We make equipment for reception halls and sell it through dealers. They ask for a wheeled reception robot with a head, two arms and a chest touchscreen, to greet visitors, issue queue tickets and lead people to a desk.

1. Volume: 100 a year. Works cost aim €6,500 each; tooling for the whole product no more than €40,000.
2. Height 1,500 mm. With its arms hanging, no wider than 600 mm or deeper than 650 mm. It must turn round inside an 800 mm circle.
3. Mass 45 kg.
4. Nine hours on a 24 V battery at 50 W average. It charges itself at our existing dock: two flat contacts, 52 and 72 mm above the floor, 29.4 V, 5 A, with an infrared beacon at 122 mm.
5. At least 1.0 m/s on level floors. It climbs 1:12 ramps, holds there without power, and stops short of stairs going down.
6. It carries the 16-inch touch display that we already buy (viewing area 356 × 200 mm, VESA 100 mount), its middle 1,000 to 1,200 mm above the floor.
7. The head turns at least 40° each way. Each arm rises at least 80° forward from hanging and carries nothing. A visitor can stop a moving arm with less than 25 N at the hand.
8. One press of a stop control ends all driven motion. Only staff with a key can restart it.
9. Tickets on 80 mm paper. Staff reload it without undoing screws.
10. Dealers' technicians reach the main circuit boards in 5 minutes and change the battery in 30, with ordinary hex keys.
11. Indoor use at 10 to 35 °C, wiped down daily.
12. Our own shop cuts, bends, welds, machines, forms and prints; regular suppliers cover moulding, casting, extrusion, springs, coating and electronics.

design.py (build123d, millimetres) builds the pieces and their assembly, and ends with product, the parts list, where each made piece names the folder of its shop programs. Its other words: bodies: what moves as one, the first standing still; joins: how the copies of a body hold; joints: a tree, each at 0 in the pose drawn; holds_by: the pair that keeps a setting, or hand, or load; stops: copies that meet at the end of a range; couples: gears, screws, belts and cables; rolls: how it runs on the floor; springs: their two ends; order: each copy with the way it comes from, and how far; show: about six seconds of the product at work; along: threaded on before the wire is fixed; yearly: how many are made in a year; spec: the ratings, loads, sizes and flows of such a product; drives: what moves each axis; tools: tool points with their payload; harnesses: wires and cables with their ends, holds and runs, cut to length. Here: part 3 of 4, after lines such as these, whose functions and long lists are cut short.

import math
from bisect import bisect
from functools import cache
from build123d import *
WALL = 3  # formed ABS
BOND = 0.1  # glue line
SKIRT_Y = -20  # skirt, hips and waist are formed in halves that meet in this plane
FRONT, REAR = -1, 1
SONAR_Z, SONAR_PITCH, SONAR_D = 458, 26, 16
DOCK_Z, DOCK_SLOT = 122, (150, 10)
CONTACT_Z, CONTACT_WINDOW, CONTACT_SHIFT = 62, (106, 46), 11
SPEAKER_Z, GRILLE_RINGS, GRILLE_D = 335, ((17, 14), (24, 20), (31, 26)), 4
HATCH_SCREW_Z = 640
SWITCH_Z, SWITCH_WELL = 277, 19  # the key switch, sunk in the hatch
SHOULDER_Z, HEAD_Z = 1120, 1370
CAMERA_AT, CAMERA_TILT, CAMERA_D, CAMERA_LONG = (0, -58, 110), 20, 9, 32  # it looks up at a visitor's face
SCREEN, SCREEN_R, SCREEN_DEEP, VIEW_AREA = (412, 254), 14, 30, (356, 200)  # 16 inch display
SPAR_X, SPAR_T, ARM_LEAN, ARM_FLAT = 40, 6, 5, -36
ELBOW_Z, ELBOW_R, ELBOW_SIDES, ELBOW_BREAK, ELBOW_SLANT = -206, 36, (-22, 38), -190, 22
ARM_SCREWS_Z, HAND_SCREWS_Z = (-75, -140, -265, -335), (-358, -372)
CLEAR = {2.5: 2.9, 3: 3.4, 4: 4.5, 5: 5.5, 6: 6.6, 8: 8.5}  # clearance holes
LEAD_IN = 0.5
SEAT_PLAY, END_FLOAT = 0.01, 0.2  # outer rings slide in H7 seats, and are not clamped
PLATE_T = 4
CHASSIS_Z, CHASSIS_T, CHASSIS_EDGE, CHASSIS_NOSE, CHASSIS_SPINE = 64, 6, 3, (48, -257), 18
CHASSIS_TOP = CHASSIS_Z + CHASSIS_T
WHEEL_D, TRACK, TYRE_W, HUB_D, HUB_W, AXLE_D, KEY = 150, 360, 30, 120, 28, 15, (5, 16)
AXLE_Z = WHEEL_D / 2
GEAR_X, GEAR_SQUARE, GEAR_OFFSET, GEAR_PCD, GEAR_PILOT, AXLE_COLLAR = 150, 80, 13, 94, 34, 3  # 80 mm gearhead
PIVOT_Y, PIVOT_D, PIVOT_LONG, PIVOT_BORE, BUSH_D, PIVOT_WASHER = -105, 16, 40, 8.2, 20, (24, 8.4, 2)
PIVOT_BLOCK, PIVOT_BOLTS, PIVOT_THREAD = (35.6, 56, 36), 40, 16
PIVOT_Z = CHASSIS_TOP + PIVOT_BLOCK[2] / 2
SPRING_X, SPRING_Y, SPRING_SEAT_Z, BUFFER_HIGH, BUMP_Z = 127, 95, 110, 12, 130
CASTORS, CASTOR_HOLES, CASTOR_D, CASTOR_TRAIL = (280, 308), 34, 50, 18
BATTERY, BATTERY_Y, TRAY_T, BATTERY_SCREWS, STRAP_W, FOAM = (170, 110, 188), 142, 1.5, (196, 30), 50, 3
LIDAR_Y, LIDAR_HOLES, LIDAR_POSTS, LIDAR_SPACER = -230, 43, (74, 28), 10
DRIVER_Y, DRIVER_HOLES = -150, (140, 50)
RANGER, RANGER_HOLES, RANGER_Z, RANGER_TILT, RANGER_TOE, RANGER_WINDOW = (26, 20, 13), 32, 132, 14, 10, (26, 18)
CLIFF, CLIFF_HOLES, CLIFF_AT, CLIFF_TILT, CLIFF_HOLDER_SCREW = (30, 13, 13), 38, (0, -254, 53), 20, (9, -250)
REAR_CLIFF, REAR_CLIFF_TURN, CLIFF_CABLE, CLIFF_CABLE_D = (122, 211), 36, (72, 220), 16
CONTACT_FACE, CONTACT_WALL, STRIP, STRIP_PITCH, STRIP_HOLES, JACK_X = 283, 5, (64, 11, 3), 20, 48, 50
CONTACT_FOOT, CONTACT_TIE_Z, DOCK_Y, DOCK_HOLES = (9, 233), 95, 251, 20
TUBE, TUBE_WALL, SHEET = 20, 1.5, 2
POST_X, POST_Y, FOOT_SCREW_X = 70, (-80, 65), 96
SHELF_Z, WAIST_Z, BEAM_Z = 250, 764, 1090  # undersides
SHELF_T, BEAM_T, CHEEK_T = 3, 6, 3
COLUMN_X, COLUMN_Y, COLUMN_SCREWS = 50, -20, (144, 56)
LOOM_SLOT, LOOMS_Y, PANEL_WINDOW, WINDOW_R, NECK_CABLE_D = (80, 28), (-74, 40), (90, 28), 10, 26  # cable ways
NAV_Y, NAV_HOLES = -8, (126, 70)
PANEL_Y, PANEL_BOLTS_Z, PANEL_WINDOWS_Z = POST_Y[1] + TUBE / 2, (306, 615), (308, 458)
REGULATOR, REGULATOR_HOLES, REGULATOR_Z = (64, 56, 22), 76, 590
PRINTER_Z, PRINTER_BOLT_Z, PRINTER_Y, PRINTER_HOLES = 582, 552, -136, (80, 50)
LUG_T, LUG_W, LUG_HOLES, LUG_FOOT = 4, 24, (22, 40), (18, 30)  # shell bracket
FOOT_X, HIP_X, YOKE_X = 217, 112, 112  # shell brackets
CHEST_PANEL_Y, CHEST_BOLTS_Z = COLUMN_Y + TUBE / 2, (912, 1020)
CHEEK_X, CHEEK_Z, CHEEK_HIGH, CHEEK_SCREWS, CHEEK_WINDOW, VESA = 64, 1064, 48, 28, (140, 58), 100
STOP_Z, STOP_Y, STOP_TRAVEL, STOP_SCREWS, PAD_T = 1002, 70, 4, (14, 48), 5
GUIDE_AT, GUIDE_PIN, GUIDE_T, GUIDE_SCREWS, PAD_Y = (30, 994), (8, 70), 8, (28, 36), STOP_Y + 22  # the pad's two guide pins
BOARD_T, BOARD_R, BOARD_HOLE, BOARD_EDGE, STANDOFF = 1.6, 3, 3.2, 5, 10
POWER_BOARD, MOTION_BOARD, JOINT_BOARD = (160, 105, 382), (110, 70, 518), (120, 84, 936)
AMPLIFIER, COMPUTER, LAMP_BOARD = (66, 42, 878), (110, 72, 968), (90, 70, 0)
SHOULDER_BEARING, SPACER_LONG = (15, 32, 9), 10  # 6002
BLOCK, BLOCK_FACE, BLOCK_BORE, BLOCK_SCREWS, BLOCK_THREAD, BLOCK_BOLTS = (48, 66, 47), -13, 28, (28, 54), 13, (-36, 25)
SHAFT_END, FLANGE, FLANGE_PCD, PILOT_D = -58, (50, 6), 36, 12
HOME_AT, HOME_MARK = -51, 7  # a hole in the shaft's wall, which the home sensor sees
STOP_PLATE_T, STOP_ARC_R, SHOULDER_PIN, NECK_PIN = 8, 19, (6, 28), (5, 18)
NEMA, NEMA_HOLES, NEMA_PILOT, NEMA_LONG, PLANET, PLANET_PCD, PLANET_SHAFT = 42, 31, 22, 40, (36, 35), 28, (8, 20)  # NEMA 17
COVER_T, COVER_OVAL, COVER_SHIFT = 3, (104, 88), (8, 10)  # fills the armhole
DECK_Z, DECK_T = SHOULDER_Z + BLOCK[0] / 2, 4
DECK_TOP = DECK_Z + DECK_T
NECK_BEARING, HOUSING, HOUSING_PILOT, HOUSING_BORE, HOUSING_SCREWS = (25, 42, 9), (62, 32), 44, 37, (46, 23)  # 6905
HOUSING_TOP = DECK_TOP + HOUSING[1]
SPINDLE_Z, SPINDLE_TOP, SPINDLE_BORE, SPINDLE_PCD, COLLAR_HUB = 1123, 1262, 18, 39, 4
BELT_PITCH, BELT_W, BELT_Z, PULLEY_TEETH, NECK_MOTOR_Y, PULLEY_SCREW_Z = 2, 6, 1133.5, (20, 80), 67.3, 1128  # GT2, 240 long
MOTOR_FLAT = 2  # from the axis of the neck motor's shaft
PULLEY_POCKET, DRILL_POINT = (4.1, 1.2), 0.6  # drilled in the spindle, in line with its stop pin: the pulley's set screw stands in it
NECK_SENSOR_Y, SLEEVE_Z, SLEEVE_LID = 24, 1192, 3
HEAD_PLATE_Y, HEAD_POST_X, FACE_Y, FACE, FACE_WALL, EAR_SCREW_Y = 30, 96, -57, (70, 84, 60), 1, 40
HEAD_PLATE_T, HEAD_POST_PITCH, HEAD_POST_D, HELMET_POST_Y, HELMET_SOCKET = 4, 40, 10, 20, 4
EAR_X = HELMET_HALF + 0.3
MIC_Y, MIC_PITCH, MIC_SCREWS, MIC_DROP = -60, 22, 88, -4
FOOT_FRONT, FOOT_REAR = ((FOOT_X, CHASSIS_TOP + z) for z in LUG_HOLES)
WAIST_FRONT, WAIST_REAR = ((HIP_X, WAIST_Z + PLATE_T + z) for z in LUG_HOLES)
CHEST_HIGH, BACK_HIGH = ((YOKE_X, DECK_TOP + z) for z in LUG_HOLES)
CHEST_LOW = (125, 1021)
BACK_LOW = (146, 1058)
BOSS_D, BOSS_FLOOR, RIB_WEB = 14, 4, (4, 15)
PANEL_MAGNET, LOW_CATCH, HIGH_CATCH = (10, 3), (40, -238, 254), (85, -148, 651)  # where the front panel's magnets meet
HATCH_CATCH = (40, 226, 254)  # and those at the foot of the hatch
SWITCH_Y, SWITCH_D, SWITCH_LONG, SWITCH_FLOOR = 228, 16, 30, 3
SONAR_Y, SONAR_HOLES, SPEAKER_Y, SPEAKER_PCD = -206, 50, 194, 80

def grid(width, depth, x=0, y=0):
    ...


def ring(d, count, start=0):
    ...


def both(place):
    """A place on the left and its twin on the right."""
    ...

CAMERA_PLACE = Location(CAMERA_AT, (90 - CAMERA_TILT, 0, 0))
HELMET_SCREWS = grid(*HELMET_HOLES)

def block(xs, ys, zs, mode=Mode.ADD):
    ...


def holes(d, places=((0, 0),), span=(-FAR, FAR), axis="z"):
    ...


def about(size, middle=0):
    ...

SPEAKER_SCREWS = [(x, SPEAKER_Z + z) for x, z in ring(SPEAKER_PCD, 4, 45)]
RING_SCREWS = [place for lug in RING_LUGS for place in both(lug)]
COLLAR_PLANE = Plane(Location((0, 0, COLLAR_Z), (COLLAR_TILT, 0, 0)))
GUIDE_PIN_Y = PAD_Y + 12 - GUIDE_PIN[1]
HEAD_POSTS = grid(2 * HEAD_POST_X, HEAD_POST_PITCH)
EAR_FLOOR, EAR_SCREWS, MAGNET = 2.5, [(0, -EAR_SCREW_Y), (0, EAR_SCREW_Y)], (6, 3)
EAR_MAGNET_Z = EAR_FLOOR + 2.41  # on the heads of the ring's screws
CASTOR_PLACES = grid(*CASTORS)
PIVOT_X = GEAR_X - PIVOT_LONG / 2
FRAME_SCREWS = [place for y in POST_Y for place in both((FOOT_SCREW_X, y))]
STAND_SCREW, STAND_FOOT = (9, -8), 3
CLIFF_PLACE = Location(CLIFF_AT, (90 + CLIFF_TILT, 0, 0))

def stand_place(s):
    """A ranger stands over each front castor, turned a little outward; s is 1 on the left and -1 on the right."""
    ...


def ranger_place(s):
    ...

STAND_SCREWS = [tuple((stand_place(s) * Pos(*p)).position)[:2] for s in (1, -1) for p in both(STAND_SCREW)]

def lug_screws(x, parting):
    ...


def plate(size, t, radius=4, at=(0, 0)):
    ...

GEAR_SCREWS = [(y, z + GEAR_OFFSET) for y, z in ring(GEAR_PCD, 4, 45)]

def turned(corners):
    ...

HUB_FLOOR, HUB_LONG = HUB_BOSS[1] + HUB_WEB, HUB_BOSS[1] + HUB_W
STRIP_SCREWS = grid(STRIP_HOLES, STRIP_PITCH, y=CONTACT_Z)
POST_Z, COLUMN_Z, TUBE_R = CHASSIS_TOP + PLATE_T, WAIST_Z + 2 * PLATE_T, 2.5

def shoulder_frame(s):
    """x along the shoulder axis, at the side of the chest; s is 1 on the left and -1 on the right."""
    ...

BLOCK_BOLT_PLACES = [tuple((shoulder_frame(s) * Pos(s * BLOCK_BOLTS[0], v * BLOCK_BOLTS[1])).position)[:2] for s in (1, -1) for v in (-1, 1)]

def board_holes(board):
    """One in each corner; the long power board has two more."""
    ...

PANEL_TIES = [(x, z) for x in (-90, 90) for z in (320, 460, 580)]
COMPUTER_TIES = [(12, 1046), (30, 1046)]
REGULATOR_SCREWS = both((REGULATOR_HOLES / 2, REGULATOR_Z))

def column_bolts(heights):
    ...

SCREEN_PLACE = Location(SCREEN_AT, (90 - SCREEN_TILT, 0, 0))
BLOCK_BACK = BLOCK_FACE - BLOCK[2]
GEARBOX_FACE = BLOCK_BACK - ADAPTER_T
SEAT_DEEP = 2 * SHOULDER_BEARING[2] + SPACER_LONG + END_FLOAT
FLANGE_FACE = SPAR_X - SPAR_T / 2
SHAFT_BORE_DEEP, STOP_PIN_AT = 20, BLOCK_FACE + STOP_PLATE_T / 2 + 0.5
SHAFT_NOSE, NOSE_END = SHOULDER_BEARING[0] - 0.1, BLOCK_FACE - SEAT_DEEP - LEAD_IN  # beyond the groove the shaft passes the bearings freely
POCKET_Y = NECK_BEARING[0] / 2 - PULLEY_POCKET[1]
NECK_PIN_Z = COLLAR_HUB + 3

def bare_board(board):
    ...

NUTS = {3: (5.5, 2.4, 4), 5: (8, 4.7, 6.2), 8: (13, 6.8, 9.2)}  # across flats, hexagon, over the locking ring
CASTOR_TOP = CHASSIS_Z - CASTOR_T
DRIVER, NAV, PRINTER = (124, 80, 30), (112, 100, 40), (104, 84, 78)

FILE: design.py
def make_main_switch():
    """Origin: the panel's face; the key goes in from +z."""
    r = SWITCH_D / 2
    with BuildPart() as switch:
        turned([(0, -SWITCH_LONG), (r - 0.6, -SWITCH_LONG), (r - 0.6, -12), (r, -12), (r, 0), (r + 1, 0), (r + 1, 6, 1), (0, 6)])
        block(about(1.6), about(7), (-8, 6), Mode.SUBTRACT)
    return switch.part


def make_stop_switch():
    """Origin: the panel's face; the button is toward +z."""
    with BuildPart() as switch:
        turned([(0, -30), (10, -30), (10, -14), (11, -14), (11, 0), (14.5, 0), (14.5, 8, 1), (9.1, 8), (9.1, 4), (10.1, 4), (10.1, 2 - STOP_TRAVEL), (0, 2 - STOP_TRAVEL)])
    return switch.part


def make_stop_button():
    with BuildPart() as button:
        turned([(0, 2), (10, 2), (10, 4), (9, 4), (9, 32, LEAD_IN), (0, 32)])
    return button.part


def make_rear_speaker():
    r = SPEAKER_PCD / 2
    with BuildPart() as speaker:
        turned([(0, 10), (12, 10), (r - 6, 0), (r + 4, 0), (r + 4, 2), (r - 5, 2), (22, 18), (22, 32), (0, 32)])
        holes(CLEAR[3], ring(SPEAKER_PCD, 4, 45))
    return speaker.part


def make_ear_speaker():
    with BuildPart() as speaker:
        turned([(0, -12), (10, -12), (10, -5), (16.5, -3), (16.5, 0), (20, 0), (20, 3), (17, 3), (6, 0), (0, 0)])
    return speaker.part


def make_microphone_array():
    with BuildPart() as array:
        plate((MIC_SCREWS + 8, 12), BOARD_T, 2)
        block(about(12, 30), about(5), (0, 7))
        holes(2.5, both((MIC_SCREWS / 2, 0)))
    return array.part


def make_touch_display():
    deep = SCREEN_DEEP - WALL
    with BuildPart() as display:
        plate((VIEW_AREA[0] + 20, VIEW_AREA[1] + 20), deep - 0.5)
        plate(VIEW_AREA, deep + WALL, 1)
        holes(4, grid(VESA, VESA), (0, 10))  # VESA 100
    return display.part


def make_interface_computer():
    with BuildPart() as computer:
        add(bare_board(COMPUTER))
        block(about(40, -18), about(24), (0, 14))
        block(about(84), about(16, 26), (0, 14))
        block(about(84), about(16, -26), (0, 14))
    return computer.part


# ================================================================ where each copy stands, and the order of assembly
X, Y, Z = Vector(1, 0, 0), Vector(0, 1, 0), Vector(0, 0, 1)
SIDES = {"left": 1, "right": -1}
places, bodies, joins, order = {}, {"frame": []}, [], []
# Screws, set screws and nuts in metal take medium thread locker, unless they have a locking ring or bear on ABS.


def toward(point, way, x_dir=None):
    return Plane(point, x_dir=x_dir, z_dir=way).location


def copy_of(piece, place, body):
    places.setdefault(piece, []).append(place)
    name = f"{piece}-{len(places[piece])}"
    bodies.setdefault(body, []).append(name)
    return name


def step(steps, names, way, travel):
    steps.append({"put": names, "from": [round(v, 4) for v in way], "travel": travel} if steps else {"put": names})
    return names


def put(steps, piece, place=Location(), way=Z, travel=60, body="frame", **held):
    """One step. place: a location, or a list for several copies; held: glue=, press= or weld= the copies that they are joined to."""
    names = step(steps, [copy_of(piece, p, body) for p in (place if isinstance(place, list) else [place])], way, travel)
    joins.extend([name, other, how] for name in names for how, others in held.items() for other in ([others] if isinstance(others, str) else others))
    return names if isinstance(place, list) else names[0]


def put_unit(steps, parts, way, travel=60):
    """The parts of one bought unit, as (piece, place, body)."""
    return step(steps, [copy_of(*part) for part in parts], way, travel)


def screws(steps, piece, points, way, body="frame", frame=Location(), travel=70, **held):
    return put(steps, piece, [toward((frame * Pos(*p)).position, way) for p in points], way, travel, body, **held)


def fit(steps, name, group, way, travel):
    steps.append({"group": name, "steps": group})
    step(steps, ["@" + name], way, travel)


def at_z(points, z):
    return [(x, y, z) for x, y in points]


def at_y(points, y):
    return [(x, y, z) for x, z in points]


def board_place(board, sheet_back, side):
    """A board on standoffs, its parts toward side; sheet_back is the far face of the sheet."""
    return toward((0, sheet_back + side * STANDOFF, board[2]), Y * side, X * -side)


def standoffs(steps, board, sheet_back, side, sheet, body="frame"):
    put(steps, "Standoff", [toward(p, Y * side) for p in at_y(board_holes(board), sheet_back)], Y * -side, 15, body, press=sheet)


def mount_board(steps, piece, board, sheet_back, side, body="frame"):
    put(steps, piece, board_place(board, sheet_back, side), Y * side, 30, body)
    screws(steps, "Screw M3x6", at_y(board_holes(board), sheet_back + side * (STANDOFF + BOARD_T)), Y * side, body, travel=20)


def shell_brackets(steps, x, parting, z):
    put(steps, "Shell bracket", [Pos(*p) for p in both((x, parting, z))])
    screws(steps, "Screw M4x8", at_z(lug_screws(x, parting), z + LUG_T), Z)


def crush_sleeves(points, side):
    """points lie on the face of a tube that looks toward side."""
    put(order, "Crush sleeve", [toward(p, Y * -side) for p in points], Y * side, 30)


def bearing_pair(steps, name, size, frame, top, spacer, body):
    """The bearings slide in. Their shaft is later pressed in against a sleeve that stands under the lower inner ring."""
    way, inner = Plane(frame).z_dir, []
    for low in (top - SEAT_DEEP, top - END_FLOAT - size[2]):
        rings = put_unit(steps, [(f"{name} outer ring", frame * Pos(0, 0, low), "frame"), (f"{name} inner ring", frame * Pos(0, 0, low), body)], way)
        inner.append(rings[1])
        if len(inner) == 1:
            put(steps, spacer, frame * Pos(0, 0, low + size[2]), way, body=body)
    return inner


def build_wheel_unit(side, s):
    out, swing, wheel, unit = X * s, f"{side} swing arm", f"{side} wheel", []
    axle = toward((s * GEAR_X, 0, AXLE_Z), out, Z)
    pivot = put(unit, "Pivot block", Pos(s * PIVOT_X, PIVOT_Y, PIVOT_Z))
    for end in (-1, 1):
        put(unit, "Pivot bush", toward((s * PIVOT_X + end * PIVOT_BLOCK[0] / 2, PIVOT_Y, PIVOT_Z), X * end), X * end, press=pivot)
    on_pivot, inner = lambda x, way: toward((s * x, PIVOT_Y, PIVOT_Z), way), GEAR_X - PIVOT_LONG
    put(unit, "Pivot sleeve", on_pivot(inner, out), -out, body=swing)
    put(unit, "Pivot washer", on_pivot(inner, -out), -out, body=swing)
    put(unit, "Cap screw M8x60", on_pivot(inner - PIVOT_WASHER[2], -out), -out, 70, swing)
    put(unit, f"Swing arm {side}", Pos(s * GEAR_X, 0, AXLE_Z), out, body=swing)
    put(unit, "Pivot washer", on_pivot(GEAR_X + PLATE_T, out), out, body=swing)
    put(unit, "Lock nut M8", on_pivot(GEAR_X + PLATE_T + PIVOT_WASHER[2], out), out, body=swing)
    _, shaft = put_unit(unit, [("Wheel gearmotor", axle, swing), ("Wheel shaft", axle, wheel)], -out)
    screws(unit, "Screw M6x16", [(z, y, PLATE_T) for y, z in GEAR_SCREWS], out, swing, axle)
    put(unit, "Wheel key", axle, Z, 80, wheel, press=shaft)
    hub = put(unit, "Wheel hub", axle * Pos(0, 0, AXLE_COLLAR), out, body=wheel)
    put(unit, "Tyre", axle * Pos(0, 0, TRACK / 2 - GEAR_X), out, body=wheel, glue=hub)
    put(unit, "Wheel washer", axle * Pos(0, 0, AXLE_COLLAR + HUB_FLOOR), out, body=wheel)
    screws(unit, "Screw M6x16", [(0, 0, AXLE_COLLAR + HUB_FLOOR + 2)], out, wheel, axle)
    put(order, "Droop buffer", Pos(s * SPRING_X, SPRING_Y, CHASSIS_TOP), glue="Chassis plate-1")
    fit(order, f"{side} wheel unit", unit, Z, 160)
    screws(order, "Countersunk screw M5x16", [(s * PIVOT_X, y, CHASSIS_Z) for y in about(PIVOT_BOLTS, PIVOT_Y)], -Z)
    put(order, "Suspension spring", Pos(s * SPRING_X, SPRING_Y, SPRING_SEAT_Z))
    put(order, "Spring rod", Pos(s * SPRING_X, SPRING_Y, CHASSIS_TOP), travel=125)
    screws(order, "Lock nut M8", [(s * SPRING_X, SPRING_Y, CHASSIS_Z)], -Z, travel=25)


TERMINAL_Y = CONTACT_FACE - CONTACT_WALL - NUTS[3][1]  # the ring terminals lie between the two nuts


def rear_cliff_place(s):
    """It looks down, its socket toward the middle."""
    turn = math.radians(REAR_CLIFF_TURN)
    return toward((s * REAR_CLIFF[0], REAR_CLIFF[1], CHASSIS_Z), -Z, (-s * math.cos(turn), math.sin(turn), 0))


def mount_sensor(steps, piece, place, screw_name, pitch):
    way = Plane(place).z_dir
    put(steps, piece, place, way, 25)
    screws(steps, screw_name, both((pitch / 2, 0, 2)), way, frame=place, travel=25)


def build_drop_sensors(chassis):
    holder = []
    put(holder, "Cliff holder")
    mount_sensor(holder, "Cliff sensor", CLIFF_PLACE, "Tapping screw 2.9x9.5", CLIFF_HOLES)
    fit(order, "front cliff sensor", holder, -Y, 40)
    screws(order, "Tapping screw 2.9x13", at_z(both(CLIFF_HOLDER_SCREW), CHASSIS_TOP), Z)
    put(order, "Chassis grommet", [Pos(*p) for p in at_z(both(CLIFF_CABLE), CHASSIS_Z)], snap=chassis)
    put(order, "Ranger stand", [stand_place(s) for s in SIDES.values()])
    screws(order, "Screw M4x8", at_z(STAND_SCREWS, CHASSIS_TOP + STAND_FOOT), Z)
    for s in SIDES.values():
        mount_sensor(order, "Floor ranger", ranger_place(s), "Tapping screw 2.2x6.5", RANGER_HOLES)
        mount_sensor(order, "Cliff sensor", rear_cliff_place(s), "Screw M3x6", CLIFF_HOLES)

def build_base():
    chassis = put(order, "Chassis plate", Pos(0, 0, CHASSIS_Z))
    put(order, "Base ring", Pos(0, 0, CHASSIS_Z), -Z, 80)
    screws(order, "Screw M4x8", at_z(RING_SCREWS, CHASSIS_Z - WALL), -Z)
    for side, s in SIDES.items():
        build_wheel_unit(side, s)
    build_drop_sensors(chassis)
    for k, (x, y) in enumerate(CASTOR_PLACES, 1):
        put_unit(order, [("Castor plate", Pos(x, y, CASTOR_TOP), "frame"), ("Castor fork", Pos(x, y, CASTOR_TOP), f"castor fork {k}"),
                         ("Castor wheel", Pos(x, y + CASTOR_TRAIL, CASTOR_D / 2), f"castor wheel {k}")], -Z)
        screws(order, "Screw M5x8", at_z(grid(CASTOR_HOLES, CASTOR_HOLES, x, y), CASTOR_TOP), -Z)
    shell_brackets(order, FOOT_X, SKIRT_Y, CHASSIS_TOP)

    lidar, level = [], CHASSIS_TOP + LIDAR_SPACER
    put(lidar, "Lidar plate", Pos(0, LIDAR_Y, level))
    put(lidar, "Lidar", Pos(0, LIDAR_Y, level + SHEET))
    screws(lidar, "Screw M2.5x6", at_z(grid(LIDAR_HOLES, LIDAR_HOLES, y=LIDAR_Y), level), -Z)
    put(order, "Lidar spacer", [Pos(*p) for p in at_z(grid(*LIDAR_POSTS, y=LIDAR_Y), CHASSIS_TOP)])
    fit(order, "lidar", lidar, Z, 60)
    screws(order, "Screw M4x16", at_z(grid(*LIDAR_POSTS, y=LIDAR_Y), level + SHEET), Z)
    put(order, "Wheel driver", Pos(0, DRIVER_Y, CHASSIS_TOP))
    screws(order, "Screw M4x6", at_z(grid(*DRIVER_HOLES, y=DRIVER_Y), CHASSIS_TOP + 2), Z)

    contacts, inside = [], CONTACT_FACE - CONTACT_WALL
    put(contacts, "Contact block")
    # These nuts clamp the screws to the strips themselves, so that no contact pressure passes through nylon.
    put(contacts, "Nut M3", [toward(p, -Y, X) for p in at_y(STRIP_SCREWS, CONTACT_FACE)], Y)
    put(contacts, "Charging strip", [toward((0, CONTACT_FACE, z), Y, X) for z in about(STRIP_PITCH, CONTACT_Z)], Y)
    screws(contacts, "Countersunk screw M3x16", at_y(STRIP_SCREWS, CONTACT_FACE + STRIP[2]), Y)
    screws(contacts, "Nut M3", at_y(STRIP_SCREWS, inside), -Y)
    screws(contacts, "Lock nut M3", at_y(STRIP_SCREWS, TERMINAL_Y), -Y)
    screws(contacts, "Charger socket", [(JACK_X, CONTACT_FACE, CONTACT_Z)], Y)
    screws(contacts, "Thin nut M8", [(JACK_X, inside, CONTACT_Z)], -Y)
    put(contacts, "Dock receiver", Pos(0, DOCK_Y, DOCK_Z), Y)
    screws(contacts, "Tapping screw 2.9x9.5", both((DOCK_HOLES / 2, DOCK_Y + 2, DOCK_Z)), Y)
    fit(order, "charging contacts", contacts, Z, 80)
    screws(order, "Screw M4x12", at_z(both(CONTACT_FOOT), CHASSIS_TOP + 8), Z)


def build_frame():
    frame = []  # MIG fillet welds, in a jig
    put(frame, "Shelf", Pos(0, 0, SHELF_Z))
    posts = [put(frame, piece, [toward(p, Z, way.cross(Z)) for p in both((POST_X, y, POST_Z))], way, weld="Shelf-1") for piece, y, way in zip(("Front post", "Rear post"), POST_Y, (-Y, Y))]
    for pair, y in zip(posts, POST_Y):
        put(frame, "Foot bar", Pos(0, y, CHASSIS_TOP), -Z, weld=pair)
    put(frame, "Waist plate", Pos(0, 0, WAIST_Z), weld=posts[0] + posts[1])
    fit(order, "frame", frame, Z, 120)
    screws(order, "Screw M6x10", at_z(FRAME_SCREWS, POST_Z), Z)
    shell_brackets(order, HIP_X, SKIRT_Y, WAIST_Z + PLATE_T)
    put(order, "Waist edge trim", [Pos(0, y, WAIST_Z + PLATE_T / 2) for y in LOOMS_Y], glue="Waist plate-1")

    strap, floor = [], CHASSIS_TOP + TRAY_T
    put(order, "Battery tray", Pos(0, BATTERY_Y, CHASSIS_TOP))
    put(order, "Battery", Pos(0, BATTERY_Y, floor))
    hoop = put(strap, "Battery strap", Pos(0, BATTERY_Y, floor))
    put(strap, "Battery pad", Pos(0, BATTERY_Y, floor + BATTERY[2]), -Z, 200, glue=hoop)
    fit(order, "battery strap", strap, Z, 200)
    screws(order, "Screw M5x8", at_z(grid(*BATTERY_SCREWS, y=BATTERY_Y), floor + TRAY_T), Z)
    put(order, "Navigation computer", Pos(0, NAV_Y, SHELF_Z + SHELF_T), X, 200)
    screws(order, "Screw M3x6", at_z(grid(*NAV_HOLES, y=NAV_Y), SHELF_Z + SHELF_T + 2), Z)

    printer, face = [], POST_Y[0] - TUBE / 2
    put(printer, "Printer shelf", Pos(0, PRINTER_Y, PRINTER_Z))
    put(printer, "Ticket printer", Pos(0, PRINTER_Y, PRINTER_Z))
    screws(printer, "Screw M3x8", at_z(grid(*PRINTER_HOLES, y=PRINTER_Y), PRINTER_Z - SHEET), -Z)
    crush_sleeves(both((POST_X, face, PRINTER_BOLT_Z)), FRONT)
    fit(order, "printer", printer, -Y, 60)
    screws(order, "Screw M5x30", both((POST_X, face - SHEET, PRINTER_BOLT_Z)), -Y)
    screws(order, "Lock nut M5", both((POST_X, face + TUBE, PRINTER_BOLT_Z)), Y, travel=20)

    panel, bolts = [], [place for z in PANEL_BOLTS_Z for place in both((POST_X, z))]
    sheet = put(panel, "Electronics panel", Pos(0, PANEL_Y, 0))
    put(panel, "Panel edge trim", [toward((0, PANEL_Y + SHEET / 2, z), Y, X) for z in PANEL_WINDOWS_Z], Y, glue=sheet)
    screws(panel, "Clinch nut M4", [(0, PANEL_Y, HATCH_SCREW_Z)], -Y, press=sheet)
    screws(panel, "Clinch nut M4", at_y(REGULATOR_SCREWS, PANEL_Y + SHEET), Y, press=sheet)
    for piece, board in (("Power board", POWER_BOARD), ("Motion board", MOTION_BOARD)):
        standoffs(panel, board, PANEL_Y, REAR, sheet)
        mount_board(panel, piece, board, PANEL_Y, REAR)
    put(panel, "Printer regulator", toward((0, PANEL_Y, REGULATOR_Z), -Y, X), -Y)
    screws(panel, "Screw M4x8", at_y(REGULATOR_SCREWS, PANEL_Y - 2), -Y)
    crush_sleeves(at_y(bolts, PANEL_Y), REAR)
    fit(order, "electronics panel", panel, Y, 80)
    screws(order, "Screw M5x30", at_y(bolts, PANEL_Y + SHEET), Y)
    screws(order, "Lock nut M5", at_y(bolts, PANEL_Y - TUBE), -Y, travel=20)

    column = []  # MIG fillet welds, in a jig
    foot = put(column, "Column foot", Pos(0, COLUMN_Y, WAIST_Z + PLATE_T))
    tubes = put(column, "Column", [Pos(*p) for p in both((COLUMN_X, COLUMN_Y, COLUMN_Z))], weld=foot)
    put(column, "Shoulder beam", Pos(0, 0, BEAM_Z), weld=tubes)
    fit(order, "column", column, Z, 60)
    screws(order, "Screw M5x16", at_z(grid(*COLUMN_SCREWS, y=COLUMN_Y), COLUMN_Z), Z)
    screws(order, "Lock nut M5", at_z(grid(*COLUMN_SCREWS, y=COLUMN_Y), WAIST_Z), -Z, travel=20)
    put(order, "Neck grommet", Pos(0, 0, BEAM_Z), snap="Shoulder beam-1")

    chest, computer, front = [], [], COLUMN_Y - TUBE / 2
    sheet = put(chest, "Chest panel", Pos(0, CHEST_PANEL_Y, 0))
    screws(chest, "Clinch nut M4", at_y(both(BACK_LOW), CHEST_PANEL_Y), -Y, press=sheet)
    standoffs(chest, JOINT_BOARD, CHEST_PANEL_Y, REAR, sheet)
    crush_sleeves(at_y(column_bolts(CHEST_BOLTS_Z + about(CHEEK_SCREWS, CHEEK_Z)), CHEST_PANEL_Y), REAR)
    fit(order, "chest panel", chest, Y, 60)
    screws(order, "Screw M5x35", at_y(column_bolts(CHEST_BOLTS_Z), CHEST_PANEL_Y + SHEET), Y)
    sheet = put(computer, "Computer plate", Pos(0, front, 0))
    for board in (COMPUTER, AMPLIFIER):
        standoffs(computer, board, front, FRONT, sheet)
    fit(order, "computer plate", computer, -Y, 60)
    screws(order, "Lock nut M5", at_y(column_bolts(CHEST_BOLTS_Z), front - SHEET), -Y)
    mount_board(order, "Joint board", JOINT_BOARD, CHEST_PANEL_Y, REAR)
    mount_board(order, "Interface computer", COMPUTER, front, FRONT)
    mount_board(order, "Amplifier board", AMPLIFIER, front, FRONT)


def drive_frame(s):
    return shoulder_frame(s) * Rot(0, 90 * s, 0)


SHOULDER_SENSOR_GAP, NECK_SENSOR_GAP = 1.3, 0.8  # set on the sensors' threads
SHOULDER_SENSOR_Y = SHAFT_NOSE / 2 + SHOULDER_SENSOR_GAP
NECK_SENSOR_Z = PULLEY_SCREW_Z - 2 - NECK_SENSOR_GAP


def build_shoulder(side, s):
    frame, arm, unit, spindle, motor = drive_frame(s), f"{side} arm", [], [], []
    out, rear = Plane(frame).z_dir, Plane(frame).y_dir
    put(unit, "Shoulder block", frame)
    inner_rings = bearing_pair(unit, "Shoulder bearing", SHOULDER_BEARING, frame, BLOCK_FACE, "Shoulder spacer", arm)
    for piece, z, t in (("Stop plate", BLOCK_FACE, STOP_PLATE_T), ("Shoulder cover", BLOCK_FACE + STOP_PLATE_T, COVER_T)):
        put(unit, piece, frame * (Pos(0, 0, z) if s > 0 else Location((0, 0, z + t), (0, 180, 0))), out)
    screws(unit, "Screw M4x20", at_z(grid(*BLOCK_SCREWS), BLOCK_FACE + STOP_PLATE_T + COVER_T), out, frame=frame)
    shaft = put(spindle, "Shoulder shaft", frame, body=arm, press=inner_rings)
    put(spindle, "Shoulder stop pin", frame * toward((0, -10, STOP_PIN_AT), Y), rear, body=arm, press=shaft)
    fit(unit, f"{side} shoulder shaft", spindle, out, 80)
    put(unit, "Shoulder circlip", frame * toward((0, 0, BLOCK_FACE - SEAT_DEEP), -Z), -out, body=arm, snap=shaft)
    gearbox = frame * Pos(0, 0, GEARBOX_FACE)
    _, output = put_unit(motor, [("Shoulder gearmotor", gearbox, "frame"), ("Shoulder gearmotor shaft", gearbox, arm)], -out)
    put(motor, "Shoulder key", gearbox, Plane(frame).x_dir, 30, arm, press=output)
    put(motor, "Motor adapter", gearbox, out)
    screws(motor, "Screw M3x8", at_z(ring(PLANET_PCD, 4, 45), BLOCK_BACK), out, frame=frame)
    fit(unit, f"{side} shoulder motor", motor, -out, 40)
    screws(unit, "Screw M4x12", at_z(grid(*BLOCK_SCREWS), GEARBOX_FACE), -out, frame=frame, travel=90)
    screws(unit, "Home sensor", [(0, SHOULDER_SENSOR_Y, HOME_AT)], rear, frame=frame)
    screws(unit, "Thin nut M8", [(0, BLOCK[1] / 2, HOME_AT)], rear, frame=frame)
    fit(order, f"{side} shoulder", unit, Z, 60)


NECK_MOTOR_PLACE = toward((0, NECK_MOTOR_Y, DECK_TOP), -Z, Y)
MIC_PLACE = COLLAR_PLANE.location * toward((0, MIC_Y, MIC_DROP), -Z, X)


def build_neck():
    put(order, "Home sensor", toward((0, NECK_SENSOR_Y, NECK_SENSOR_Z), -Z), Z, 30)
    screws(order, "Thin nut M8", [(0, NECK_SENSOR_Y, BEAM_Z + BEAM_T)], Z)
    stop, panel = [], toward((0, STOP_Y, STOP_Z), Y, X)
    put(stop, "Stop bracket", Pos(0, STOP_Y, STOP_Z))
    put_unit(stop, [("Stop switch", panel, "frame"), ("Stop button", panel, "stop button")], Y)
    screws(stop, "Stop switch nut", [(0, STOP_Y - LUG_T, STOP_Z)], -Y)
    put(stop, "Stop guide", way=Y)
    screws(stop, "Screw M4x12", at_y(grid(*GUIDE_SCREWS, y=STOP_Z), STOP_Y + GUIDE_T), Y)
    fit(order, "stop switch", stop, Y, 80)
    screws(order, "Screw M4x8", at_z(both(STOP_SCREWS), BEAM_Z + BEAM_T + LUG_T), Z)

    neck, collar, spindle = [], [], []
    put(neck, "Neck deck", Pos(0, 0, DECK_Z))
    shell_brackets(neck, YOKE_X, 0, DECK_TOP)
    put_unit(neck, [("Neck motor", NECK_MOTOR_PLACE, "frame"), ("Neck motor shaft", toward((0, NECK_MOTOR_Y, DECK_TOP), -Z, -X), "neck rotor")], Z)
    screws(neck, "Screw M3x8", at_z(grid(NEMA_HOLES, NEMA_HOLES, y=NECK_MOTOR_Y), DECK_Z), -Z)
    put(neck, "Neck housing", Pos(0, 0, DECK_TOP))
    inner_rings = bearing_pair(neck, "Neck bearing", NECK_BEARING, Location(), HOUSING_TOP, "Neck spacer", "head")
    put(collar, "Collar")
    put(collar, "Microphone array", MIC_PLACE, -COLLAR_PLANE.z_dir)
    screws(collar, "Tapping screw 2.2x6.5", both((MIC_SCREWS / 2, 0, BOARD_T)), -COLLAR_PLANE.z_dir, frame=MIC_PLACE)
    fit(neck, "collar", collar, Z, 60)
    screws(neck, "Cap screw M4x40", at_z(grid(*HOUSING_SCREWS), HOUSING_TOP + COLLAR_HUB), Z)
    shaft = put(spindle, "Neck spindle", Pos(0, 0, HOUSING_TOP), body="head", press=inner_rings)
    put(spindle, "Neck stop pin", toward((0, SPINDLE_BORE / 2 + 0.5, HOUSING_TOP + NECK_PIN_Z), Y), Y, body="head", press=shaft)
    fit(neck, "neck spindle", spindle, Z, 140)
    put(neck, "Neck circlip", toward((0, 0, HOUSING_TOP - SEAT_DEEP), -Z), -Z, body="head", snap=shaft)
    put(neck, "Neck pulley", Pos(0, 0, PULLEY_SCREW_Z), -Z, body="head")
    screws(neck, "Set screw M4x16", [(0, POCKET_Y - DRILL_POINT / 2 + 16, PULLEY_SCREW_Z)], Y, "head", travel=20)  # also the home sensor's target
    put(neck, "Motor pulley", Pos(0, NECK_MOTOR_Y, PULLEY_SCREW_Z), -Z, body="neck rotor")
    screws(neck, "Set screw M3x6", [(0, NECK_MOTOR_Y + MOTOR_FLAT + 6, PULLEY_SCREW_Z)], Y, "neck rotor")
    neck.append({"put": [copy_of("Neck belt", Pos(0, 0, BELT_Z), "frame")], "in_place": "wound"})  # an endless belt, slipped over both pulleys with the motor slid in
    fit(order, "neck", neck, Z, 60)
    screws(order, "Cap screw M5x60", at_z(BLOCK_BOLT_PLACES, DECK_TOP), Z)


def build_skirt():
    front, door, rear, hatch = [], [], [], []  # bonded with polyurethane adhesive, in a jig
    catches = {"Low catch": ("Panel ledge-1", LOW_CATCH), "High catch": ("Hip rib front-1", HIGH_CATCH)}
    shell = put(front, "Skirt front")
    for piece in ("Foot lug front left", "Foot lug front right", "Scanner liner", "Panel ledge", "Hip rib front"):
        put(front, piece, way=Y, travel=300, glue=shell)
    keepers = {p: put(front, "Panel magnet", toward(p, Y), -Y, glue=rib) for rib, place in catches.values() for p in both(place)}
    hip = put(front, "Hip front", way=-Y, travel=300, glue="Hip rib front-1")
    put(front, "Waist rib front", way=Y, travel=300, glue=hip)
    put(front, "Waist front", way=-Y, travel=300, glue="Waist rib front-1")
    put(front, "Front bead", way=-Y, travel=300, glue=shell)
    fit(order, "skirt front", front, -Y, 320)
    screws(order, "Tapping screw 3.9x13", at_y(both(FOOT_FRONT) + both(WAIST_FRONT), SKIRT_Y + LUG_T / 2), Y)

    panel = put(door, "Front panel")
    for piece, (_, place) in catches.items():
        for side, p in zip(SIDES, both(place)):
            catch = put(door, f"{piece} {side}", way=Y, travel=300, glue=panel)
            put(door, "Panel magnet", toward(p, -Y), Y, glue=catch, magnet=keepers[p])
    put(door, "Sonar holder", way=Y, travel=300, glue=panel)
    put(door, "Sonar", Pos(0, SONAR_Y, SONAR_Z), Y, 300)
    screws(door, "Tapping screw 2.2x6.5", both((SONAR_HOLES / 2, SONAR_Y + BOARD_T, SONAR_Z)), Y)
    fit(order, "front panel", door, -Y, 260)

    shell = put(rear, "Skirt rear")
    for piece in ("Foot lug rear left", "Foot lug rear right", "Hatch ledge", "Hip rib rear"):
        put(rear, piece, way=-Y, travel=320, glue=shell)
    keepers = {p: put(rear, "Panel magnet", toward(p, -Y), Y, glue="Hatch ledge-1") for p in both(HATCH_CATCH)}
    hip = put(rear, "Hip rear", way=Y, travel=300, glue="Hip rib rear-1")
    put(rear, "Waist rib rear", way=-Y, travel=300, glue=hip)
    put(rear, "Waist rear", way=Y, travel=300, glue="Waist rib rear-1")
    put(rear, "Rear bead", way=Y, travel=320, glue=shell)
    fit(order, "skirt rear", rear, Y, 340)
    screws(order, "Screw M4x8", at_y(both(FOOT_REAR) + both(WAIST_REAR), SKIRT_Y + LUG_T / 2 + BOSS_FLOOR), Y, travel=200)

    shell = put(hatch, "Rear hatch")
    for piece in ("Speaker mount", "Hatch post"):
        put(hatch, piece, way=-Y, travel=250, glue=shell)
    for p, keeper in keepers.items():
        put(hatch, "Panel magnet", toward(p, Y), -Y, glue="Speaker mount-1", magnet=keeper)
    put(hatch, "Main switch", toward((0, SWITCH_Y, SWITCH_Z), Y, X), Y)
    put(hatch, "Main switch nut", toward((0, SWITCH_Y - SWITCH_FLOOR, SWITCH_Z), -Y, X), -Y)
    put(hatch, "Rear speaker", toward((0, SPEAKER_Y, SPEAKER_Z), -Y, X), -Y)
    screws(hatch, "Tapping screw 2.9x9.5", at_y(SPEAKER_SCREWS, SPEAKER_Y - 2), -Y)
    fit(order, "rear hatch", hatch, Y, 260)
    screws(order, "Screw M4x8", [(0, PANEL_Y + SHEET + BOSS_FLOOR, HATCH_SCREW_Z)], Y, travel=200)


def build_torso():
    chest, screen, back, pad, flange = [], [], [], [], COLUMN_Y - TUBE / 2 - CHEEK_T
    shell = put(chest, "Chest")
    for piece in ("Chest rib low", "Chest rib high"):
        put(chest, piece, way=Y, travel=200, glue=shell)
    fit(order, "chest", chest, -Y, 220)
    screws(order, "Tapping screw 3.9x13", at_y(both(CHEST_LOW), CHEST_PANEL_Y + SHEET) + at_y(both(CHEST_HIGH), LUG_T / 2), Y)

    out = Plane(SCREEN_PLACE).z_dir
    housing = put(screen, "Screen housing", SCREEN_PLACE)
    put(screen, "Touch display", SCREEN_PLACE * Pos(0, 0, WALL), out)
    for side, s in SIDES.items():
        cheek = []
        sheet = put(cheek, f"Screen cheek {side}")
        screws(cheek, "Clinch nut M5", [(s * COLUMN_X, flange, z) for z in about(CHEEK_SCREWS, CHEEK_Z)], -Y, press=sheet)
        fit(screen, f"{side} screen cheek", cheek, -out, 40)
    screws(screen, "Screw M4x12", at_z(grid(VESA, VESA), -CHEEK_T), -out, frame=SCREEN_PLACE)
    put(screen, "Screen bezel", SCREEN_PLACE * Pos(0, 0, SCREEN_DEEP + BOND), out, glue=housing)
    fit(order, "screen", screen, -Y, 220)
    screws(order, "Screw M5x30", at_y(column_bolts(about(CHEEK_SCREWS, CHEEK_Z)), CHEST_PANEL_Y + SHEET), Y)

    shell = put(back, "Back")
    for piece in ("Back rib low", "Back rib high"):
        put(back, piece, way=-Y, travel=200, glue=shell)
    fit(order, "back", back, Y, 200)
    screws(order, "Screw M4x8", at_y(both(BACK_LOW), CHEST_PANEL_Y + SHEET + BOSS_FLOOR) + at_y(both(BACK_HIGH), LUG_T / 2 + BOSS_FLOOR), Y, travel=150)
    triangle = put(pad, "Stop pad", body="stop button", glue="Stop button-1")
    screws(pad, "Guide pin", at_y(both(GUIDE_AT), GUIDE_PIN_Y + GUIDE_PIN[1]), -Y, "stop button", glue=triangle)
    fit(order, "stop pad", pad, Y, 110)


def arm_frame(s):
    return shoulder_frame(s) * Location((s * SPAR_X, 0, 0), (-ARM_LEAN, 0, 0))


def build_arm(side, s):
    arm, cap, body = [], [], f"{side} arm"
    frame = arm_frame(s) * Rot(0, 0, 90 - 90 * s)
    out, up = Plane(frame).x_dir, Plane(frame).z_dir
    spar = put(arm, "Arm spar", arm_frame(s), body=body)
    put(arm, "Elbow", frame * Pos(0, 0, ELBOW_Z), -up, 240, body, glue=spar)
    put(arm, f"Hand {side}", arm_frame(s), out, body=body)
    screws(arm, "Tapping screw 2.9x13", [(-SPAR_T / 2, 0, z) for z in HAND_SCREWS_Z], -out, body, frame)
    for piece, way in (("Upper arm outer", out), ("Forearm outer", out), ("Forearm inner", -out), ("Upper arm inner", -out)):
        put(arm, piece, frame, way, body=body)
    screws(arm, "Tapping screw 2.9x16", [(-SPAR_T / 2 - 3, 0, z) for z in ARM_SCREWS_Z], -out, body, frame)
    fit(order, body, arm, out, 80)
    screws(order, "Screw M5x12", at_z(ring(FLANGE_PCD, 4, 45), FLANGE_FACE + SPAR_T), out, body, drive_frame(s))
    cover = put(cap, "Shoulder cap", frame, body=body)
    put(cap, "Magnet", frame * toward((SPAR_T / 2, 0, 0), X), -out, body=body, glue=cover, magnet=f"Shoulder shaft-{1 if s > 0 else 2}")
    fit(order, f"{side} shoulder cap", cap, out, 50)


HEAD = Pos(0, 0, HEAD_Z)


def ear_frame(s):
    return HEAD * Location((s * EAR_X, 0, 0), (0, 90 * s, 0))


def build_head():
    bracket, front, rear, back = [], [], [], HEAD_PLATE_Y + HEAD_PLATE_T
    lamp = (*LAMP_BOARD[:2], HEAD_Z + LAMP_BOARD[2])
    put(order, "Neck sleeve", Pos(0, 0, SPINDLE_TOP), travel=100, body="head")
    sheet = put(bracket, "Head bracket", HEAD, body="head")
    standoffs(bracket, lamp, back, FRONT, sheet, "head")
    fit(order, "head bracket", bracket, Z, 40)
    screws(order, "Screw M4x16", at_z(ring(SPINDLE_PCD, 4, 45), SPINDLE_TOP + SLEEVE_LID + HEAD_PLATE_T), Z, "head")
    mount_board(order, "Lamp board", lamp, back, FRONT, "head")
    frame = put(front, "Visor frame", HEAD, body="head")
    put(front, "Face insert", HEAD * toward((0, FACE_Y - BOND, 0), -Y, X), -Y, body="head", glue=frame)
    for piece in ("Helmet front", "Visor"):
        put(front, piece, HEAD, -Y, 150, "head", glue=frame)
    put(front, "Camera", HEAD * CAMERA_PLACE * Pos(0, 0, -CAMERA_LONG), -Plane(CAMERA_PLACE).z_dir, 80, "head", glue=frame)
    fit(order, "helmet front", front, -Y, 160)
    screws(order, "Tapping screw 3.9x13", at_y(HEAD_POSTS, back), Y, "head", HEAD)
    shell = put(rear, "Helmet rear", HEAD, body="head")
    put(rear, "Helmet rib", HEAD, -Y, 150, "head", glue=shell)
    fit(order, "helmet rear", rear, Y, 160)
    screws(order, "Tapping screw 3.9x13", at_y(HELMET_SCREWS, HELMET_POST_Y + BOSS_FLOOR), Y, "head", HEAD)
    for side, s in SIDES.items():
        ear, cap, out = [], [], X * s
        holder = put(ear, "Ear ring", ear_frame(s), body="head")
        put(ear, "Ear speaker", ear_frame(s) * Pos(0, 0, EAR_FLOOR), out, body="head", glue=holder)
        fit(order, f"{side} ear", ear, out, 40)
        heads = screws(order, "Tapping screw 2.9x9.5", at_z(EAR_SCREWS, EAR_FLOOR), out, "head", ear_frame(s))
        cover = put(cap, "Ear cap", ear_frame(s), body="head")
        for place, head in zip(EAR_SCREWS, heads):
            put(cap, "Magnet", ear_frame(s) * Pos(*place, EAR_MAGNET_Z), -out, body="head", glue=cover, magnet=head)
        fit(order, f"{side} ear cap", cap, out, 40)


build_base()
build_frame()
for side_name, sign in SIDES.items():
    build_shoulder(side_name, sign)
build_neck()
build_skirt()
build_torso()
for side_name, sign in SIDES.items():
    build_arm(side_name, sign)
build_head()


# ================================================================ wiring
# Rails, all from the battery (21 to 29.4 V) through the 15 A fuse and the main relay, which the key switch closes (Key loom), on the power board:
#   VMOT    battery voltage, 10 A, behind the drive relay: wheel driver (Drive loom)
#   VJOINT  battery voltage, 3 A fuse, behind the stop relay: joint board, steppers and home sensors (Stop loom), wheel brakes (Drive loom)
#   VPRINT  battery voltage, 3 A fuse, behind the stop relay: printer regulator (Regulator supply), which gives the ticket printer a steady 24 V (Printer supply)
#   +12V_NAV 12 V converter, 2 A fuse: navigation computer, and from its USB the lidar (Navigation supply)
#   +12V    12 V converter, 3 A fuse: interface computer, and from it display, amplifier, camera and microphones (Column loom); face lamp behind 0.25 A
#   +5V     5 V converter, 1 A fuse: motion board, sonar, rangers, cliff sensors and dock receiver (Motion supply)
#   DOCK, JACK 29.4 V 5 A in, through a diode each (150 °C grade) and a 7.5 A fuse to the battery (Dock loom)
# Wheel motors, brakes, Hall sensors and encoders: wheel driver (motor and encoder cables), commanded over RS-485 (Sensor loom).
# Rangers and cliff sensors: inputs of the motion board (Sensor loom, Right ranger loom, Dock loom).
# Shoulder and neck steppers and their home sensors: DRV8825 drivers, set to 1.1 A, and inputs of the joint board (shoulder and neck looms).
# Stop switch: its two contacts lie in series with the coils of the drive relay and of the stop relay, which holds itself (Stop loom).
# One press cuts all five drives and the ticket printer until the key is turned to reset. Without VJOINT the wheel brakes close by their springs,
# and relays on the joint board short the shoulder motors, so that a raised arm sinks slowly. There are no fans.
harnesses = []
FRAME_DONE = "Cap screw M5x60-1"


def header(board, ref, **more):
    return {"board": f"{board} board-1", "ref": ref, **more}


def socket(copy, by, at, out, row=X, **more):
    return {"on": copy, "by": by, "at": list(at), "out": list(out), "row": list(row), **more}


def tie(copy, at, along=Z):
    return {"tie": copy, "at": list(at), "along": list(along)}


def harness(name, ends, runs, wires=(), cables=(), holds=None, after=FRAME_DONE):
    """The wires of a loom are bundled with ties."""
    runs = [{"via": [list(stop) if isinstance(stop, tuple) else stop for stop in run], **({"cover": "ties"} if name.endswith("loom") else {})} for run in runs]
    harnesses.append({"name": name, "after": after, "ends": ends, "holds": holds or {}, "runs": runs, "wires": list(wires), "cables": list(cables)})


def pair(net, a, b, size, amps, pins=(1, 2, 1, 2)):
    """Plus and ground; pins: plus and minus at a, then at b."""
    return [[net, f"{a}.{pins[0]}", f"{b}.{pins[2]}", f"{size} red", amps], ["GND", f"{a}.{pins[1]}", f"{b}.{pins[3]}", f"{size} black", amps]]


COLOURS = ("brown", "orange", "yellow", "green", "blue", "violet", "grey", "white")


def colour(net, k):
    return "black" if net == "GND" else "red" if net[0] in "+V" and len(net) > 1 else COLOURS[k]


def singles(nets, a, b, size="AWG26", amps=0.1, first=1):
    return [[net, f"{a}.{first + k}", f"{b}.{k + 1}", f"{size} {colour(net, k)}", amps] for k, net in enumerate(nets)]


def multicore(kind, d, nets, a, b, amps):
    return {"kind": kind, "d": d, "from": a, "to": b, "cores": [[net, str(k + 1), str(k + 1), colour(net, k), amps] for k, net in enumerate(nets)]}


def ready_made(kind, d, a="a", b="b", amps=0.3):
    return {"kind": kind, "d": d, "from": a, "to": b, "amps": amps}


DRIVER_TOP, NAV_TOP, PRINTER_BACK = CHASSIS_TOP + DRIVER[2], SHELF_Z + SHELF_T + NAV[2], PRINTER_Y + PRINTER[1] / 2
LOW_WINDOW, HIGH_WINDOW = PANEL_WINDOWS_Z


def driver_socket(by, x, y):
    return socket("Wheel driver-1", by, (x, DRIVER_Y + y, DRIVER_TOP), Z, keyed="label")


def nav_socket(by, x, y):
    return socket("Navigation computer-1", by, (x, NAV_Y + y, NAV_TOP), Z)


def computer_socket(by, x, row):
    """row: -1 and 1 on the face of the lower and upper row of sockets, 0 on the top edge."""
    board = COLUMN_Y - TUBE / 2 - STANDOFF
    return socket("Interface computer-1", by, (x, board - 14, COMPUTER[2] + 26 * row) if row else (x, board - 8, COMPUTER[2] + 34), -Y if row else Z, keyed="label")


def cliff_socket(k, place):
    sensor = Plane(place)
    return socket(f"Cliff sensor-{k}", "JST PH 3", sensor.from_local_coords((CLIFF[0] / 2, 0, 9)), sensor.x_dir, sensor.y_dir)


def ranger_socket(k, s):
    sensor = Plane(ranger_place(s))
    return socket(f"Floor ranger-{k}", "JST PH 3", sensor.from_local_coords((0, RANGER[1] / 2, 6)), sensor.y_dir, sensor.x_dir)


def panel_tie(k):
    return tie("Electronics panel-1", (PANEL_TIES[k][0], PANEL_Y + SHEET + 4, PANEL_TIES[k][1]))


def computer_tie(k):
    return tie("Computer plate-1", (COMPUTER_TIES[k][0], COLUMN_Y - TUBE / 2 - SHEET - 3, COMPUTER_TIES[k][1]))


def wire_supplies():
    harness("Battery lead", {"a": socket("Battery-1", "lead", (-68, BATTERY_Y + 36, CHASSIS_TOP + TRAY_T + BATTERY[2]), Z, pitch=5), "b": header("Power", "J1", keyed="pins, not sockets")},
            [["a", 150, (-64, 150, 315), "b"]], pair("VBAT", "a", "b", "AWG14 silicone", 12, (2, 1, 2, 1)))
    harness("Key loom", {"a": header("Power", "J2"), "b": socket("Main switch-1", "JST PH 4", (0, SWITCH_Y - SWITCH_LONG, SWITCH_Z), -Y)},
            [["a", 230, (-34, 142, 350), (-8, 152, 290), "b"]], singles(("KEY", "ON", "CONTROL", "STOP"), "a", "b", "AWG24"))
    harness("Drive loom", {"a": header("Power", "J4"), "b": driver_socket("pluggable 5.08 2", -46, -8), "brakes": header("Power", "J11"), "release": driver_socket("pluggable 3.81 2", -26, -8)},
            [["a", 110, (-42, 127, 334), "y"], ["brakes", 90, (-16, 116, 328), "y"], ["y", 260, (-42, -50, 312), (-52, -96, 280), "t"], ["t", 135, "b"], ["t", 140, "release"]],
            pair("VMOT", "a", "b", "AWG16 silicone", 7, (2, 1, 1, 2)) + pair("VJOINT", "brakes", "release", "AWG22", 0.4),
            holds={"y": {"at": [-30, 70, LOW_WINDOW], "along": list(Y)}, "t": tie("Front post-2", (-66, -94, 215))})
    harness("Navigation supply", {"a": header("Power", "J8"), "b": nav_socket("pluggable 3.81 2", 34, 0)},
            [["a", 185, (55, 112, 325), (30, 76, LOW_WINDOW + 4), (32, 20, 322), "b"]], pair("+12V_NAV", "a", "b", "AWG22", 1.3))
    harness("Regulator supply", {"a": header("Power", "J7"), "b": socket("Printer regulator-1", "JST VH 2", (-16, PANEL_Y - 14, REGULATOR_Z - REGULATOR[1] / 2), -Z)},
            [["a", 185, (-18, 115, 440), (-18, 76, HIGH_WINDOW), (-16, 54, 490), "b"]], pair("VPRINT", "a", "b", "AWG20", 2.5))
    harness("Printer supply", {"a": socket("Printer regulator-1", "JST VH 3", (-16, PANEL_Y - REGULATOR[2], REGULATOR_Z + 15), -Y), "b": socket("Ticket printer-1", "JST VH 2", (-25, PRINTER_BACK, PRINTER_Z + 25), Y)},
            [["a", 150, (-22, -20, 590), "b"]], pair("+24V_PRINT", "a", "b", "AWG20", 2))
    harness("Motion supply", {"a": header("Power", "J10"), "b": header("Motion", "J1")}, [["a", 90, (20, 115, HIGH_WINDOW), "b"]], singles(("+5V", "GND", "LEVEL", "RUN"), "a", "b", "AWG22", 0.4))

def wire_base():
    for k, (side, s) in enumerate(SIDES.items(), 1):
        for name, x, plug, plug_x, kind, d, nets, amps in (("motor", 46, "pluggable 5.08 5", 46, "5x0.75 flexible cable", 7, ("U", "V", "W", "BRAKE+", "BRAKE-"), 4),
                                                           ("encoder", 22, "JST XH 7", 18, "7x0.14 screened flexible cable", 4.8, ("+5V", "GND", "HU", "HV", "HW", "EA", "EB"), 0.1)):
            harness(f"{side.title()} {name} cable", {"a": socket(f"Wheel gearmotor-{k}", "lead", (s * x, 0, AXLE_Z + GEAR_OFFSET + 28), Z, Y), "b": driver_socket(plug, s * plug_x, 26)},
                    [["a", 240, (s * (x + plug_x) / 2, -62, 195), "b"]], cables=[multicore(kind, d, nets, "a", "b", amps)])
    harness("Lidar cable", {"a": socket("Lidar-1", "lead", (-27.75, LIDAR_Y, 95), -X, Y), "b": socket("Navigation computer-1", "USB-A", (-15, NAV_Y - NAV[1] / 2, NAV_TOP - 20), -Y)},
            [["a", 205, (-80, -205, 93), (-92, -150, 96), "low", 55, "high", 145, (-60, -125, 255), "b"]], cables=[ready_made("USB cable", 3.5, amps=0.4)],
            holds={"low": tie("Front post-2", (-82.5, -84, 145)), "high": tie("Front post-2", (-82.5, -84, 200))})
    harness("Motion USB cable", {"a": header("Motion", "J2"), "b": nav_socket("USB-A", -8, 15)}, [["a", 280, (-4, 125, 472), (-4, 76, HIGH_WINDOW - 6), (-8, 12, 410), "b"]], cables=[ready_made("USB cable", 3, amps=0.1)])
    harness("Sensor loom", {"bus": header("Motion", "J3"), "ping": header("Motion", "J4"), "drop": header("Motion", "J5"), "driver": driver_socket("JST XH 3", 46, -8),
                            "sonar": socket("Sonar-1", "JST PH 4", (0, SONAR_Y + 8, SONAR_Z), Y), "cliff": cliff_socket(1, CLIFF_PLACE), "ranger": ranger_socket(1, 1)},
            [["bus", 80, (36, 110, 480), "y"], ["ping", 90, (-10, 108, 474), "y"], ["drop", 85, (10, 110, 482), "y"], ["y", 200, (45, 20, 462), (84, -50, 450), "high"],
             ["high", 275, (70, -115, 370), (15, -150, 435), "sonar"], ["high", 115, "middle", 120, "low"], ["low", 135, "driver"], ["low", 150, (100, -105, 160), (128, -145, 178), "ranger"],
             ["low", 60, "foot", 180, (88, -150, 98), (74, -215, 84), "nose", 85, (66, -254, 64), (50, -260, 51), "cliff"]],
            singles(("+5V", "TRIG", "ECHO", "GND"), "ping", "sonar") + singles(("CLIFF", "GND", "+5V"), "drop", "cliff") + singles(("AHEAD_L", "GND", "+5V"), "drop", "ranger", first=4),
            [multicore("3x0.14 twisted cable", 3.2, ("A", "B", "GND"), "bus", "driver", 0.1)],
            {"y": {"at": [24, 70, HIGH_WINDOW], "along": list(Y)}, "high": tie("Front post-1", (83.5, -80, 410)), "middle": tie("Front post-1", (83.5, -80, 300)),
             "low": tie("Front post-1", (83.5, -80, 185)), "foot": tie("Front post-1", (82.5, -84, 128)),
             "nose": {"by": "tape", "on": "Chassis plate-1", "at": [70, -234, CHASSIS_TOP + 1.5], "along": list(Y)}})
    harness("Right ranger loom", {"a": header("Motion", "J7"), "b": ranger_socket(2, -1)},
            [["a", 270, (-32, 108, 482), (-34, 76, HIGH_WINDOW), (-45, 20, 460), (-82, -50, 450), "high", 95, "middle", 95, "low", 150, (-110, -120, 205), "b"]], singles(("AHEAD_R", "GND", "+5V"), "a", "b"),
            holds={name: tie("Front post-2", (-82, -80, z)) for name, z in (("high", 410), ("middle", 320), ("low", 228))})
    harness("Dock loom", {"charge": header("Power", "J3"), "beacon": header("Motion", "J6"), "eye": socket("Dock receiver-1", "JST PH 5", (45, DOCK_Y, DOCK_Z), -Y),
                          "drop": header("Motion", "J8"), **{side: cliff_socket(k, rear_cliff_place(s)) for k, (side, s) in enumerate(SIDES.items(), 2)},
                          "plus": socket("Countersunk screw M3x16-4", "ring M3", (STRIP_HOLES / 2, TERMINAL_Y, CONTACT_Z + STRIP_PITCH / 2), Z, -Y),
                          "minus": socket("Countersunk screw M3x16-1", "ring M3", (-STRIP_HOLES / 2, TERMINAL_Y, CONTACT_Z - STRIP_PITCH / 2), (-0.6, 0, 0.8), -Y),
                          "jack": socket("Charger socket-1", "solder", (JACK_X, CONTACT_FACE - 12, CONTACT_Z + 3.25), Z, pitch=3)},
            [["beacon", 95, (-70, 105, 500), "high"], ["drop", 115, (-76, 108, 518), "high"], ["high", 145, "low"], ["charge", 145, (-80, 115, 410), (-92, 92, 360), "low"],
             ["low", 230, (-100, 130, 230), "corner"], ["corner", 135, (-70, 222, 100), "block"], ["corner", 140, (-CLIFF_CABLE[0], CLIFF_CABLE[1], CHASSIS_TOP), (-84, 230, 52), "right"],
             ["block", 150, (50, 232, 98), (*CLIFF_CABLE, CHASSIS_TOP), (84, 230, 52), "left"],
             ["block", 80, (35, 225, 110), "eye"], ["block", 70, (24, 262, 100), "plus"], ["block", 125, (24, 252, 92), (0, 262, 90), (-36, 272, 80), "minus"], ["block", 85, (45, 258, 92), "jack"]],
            [["DOCK", "charge.1", "plus.1", "AWG18 red", 5], ["GND", "charge.2", "minus.1", "AWG18 black", 5], *pair("JACK", "charge", "jack", "AWG18", 5, (3, 4, 1, 2)),
             *singles(("+5V", "DOCK_L", "DOCK_M", "DOCK_R", "GND"), "beacon", "eye"),
             *singles(("BEHIND_L", "GND", "+5V"), "drop", "left"), *singles(("BEHIND_R", "GND", "+5V"), "drop", "right", first=4)],
            holds={"high": panel_tie(1), "low": panel_tie(0), "corner": {"at": [-98, 200, 140], "along": [0, 0.6, -0.8]}, "block": tie("Contact block-1", (0, DOCK_Y - 12, CONTACT_TIE_Z), X)})


def wire_column():
    harness("Stop loom", {"power": header("Power", "J6"), "joints": header("Joint", "J1"), "stop": socket("Stop switch-1", "screw", (0, STOP_Y - 30, STOP_Z), -Y, pitch=4.5)},
            [["power", 80, (80, 110, 428), "low", 125, "high", 310, (70, 86, 670), (28, LOOMS_Y[1], WAIST_Z), "column"], ["column", 100, (42, 30, 880), "joints"], ["column", 220, (50, 36, 900), (22, 36, 955), (6, 20, 988), "stop"]],
            [*pair("VJOINT", "power", "joints", "AWG20", 2), *singles(("STOP", "LINK", "LINK", "COIL"), "power", "stop", "AWG22", first=3)],
            holds={"low": panel_tie(4), "high": panel_tie(5), "column": tie("Column-1", (COLUMN_X, CHEST_PANEL_Y + 3, 835))})
    harness("Column loom", {"power": header("Power", "J5"), "supply": computer_socket("JST VH 2", 36, -1), "nav": nav_socket("RJ45", 30, -35), "net": computer_socket("RJ45", 19, -1),
                            "printer": socket("Ticket printer-1", "JST PH 4", (15, PRINTER_BACK, PRINTER_Z + 25), Y), "usb": computer_socket("JST PH 4", 2, -1),
                            "sound": header("Amplifier", "J2"), "speaker": socket("Rear speaker-1", "JST XH 2", (0, SPEAKER_Y - 25, SPEAKER_Z + 22), Z)},
            [["power", 150, (62, 128, 410), (40, 110, 452), "y"], ["speaker", 220, (15, 150, 420), "y"], ["y", 180, (46, -30, 465), "low"], ["nav", 210, "low"], ["low", 100, "middle", 100, "high"], ["printer", 130, (35, -60, 630), "high"],
             ["high", 165, (28, LOOMS_Y[0], WAIST_Z), "column"], ["column", 135, (46, -75, 905), "supply"], ["column", 190, (40, -115, 900), "net"], ["column", 165, (20, -90, 915), "usb"], ["column", 105, (30, -70, 872), "sound"]],
            [*pair("+12V", "power", "supply", "AWG18", 2.3), *singles(("REAR+", "REAR-"), "sound", "speaker", "AWG24", 0.9)],
            [ready_made("Cat6 slim cable", 3.8, "nav", "net", 0.1), ready_made("USB cable", 3, "printer", "usb", 0.1)],
            {"y": {"at": [36, 70, HIGH_WINDOW], "along": list(Y)}, "low": tie("Front post-1", (55.5, -76, 508)), "middle": tie("Front post-1", (55.5, -76, 604)),
             "high": tie("Front post-1", (55.5, -76, 700)), "column": tie("Column-1", (46, -34.5, 835))})
    harness("Joint serial lead", {"a": header("Joint", "J5"), "b": computer_socket("JST PH 3", -34, -1)}, [["a", 170, (-62, 22, 918), (-78, -20, 928), (-60, -66, 938), "b"]],
            [["TX>RX", "a.1", "b.2", "AWG26 brown", 0.1], ["RX>TX", "a.2", "b.1", "AWG26 orange", 0.1], ["GND", "a.3", "b.3", "AWG26 black", 0.1]])
    harness("Audio lead", {"a": header("Amplifier", "J1"), "b": computer_socket("JST XH 6", -16, -1)}, [["a", 80, (-14, -75, 916), "b"]], singles(("+12V", "GND", "LEFT", "GND", "RIGHT", "DIM"), "a", "b", "AWG22", 0.7))


def wire_joint(name, n, motor, sensor, hold, runs):
    wires = singles([f"{coil}{n}" for coil in ("A", "AN", "B", "BN")], "board", "motor", "AWG24", 1.5) + singles(("VJOINT", f"HOME{n}", "GND"), "board", "sensor", "AWG24", first=5)
    harness(name, {"board": header("Joint", f"J{n + 1}", keyed="label"), "motor": motor, "sensor": sensor}, runs, wires, holds={"t": hold})
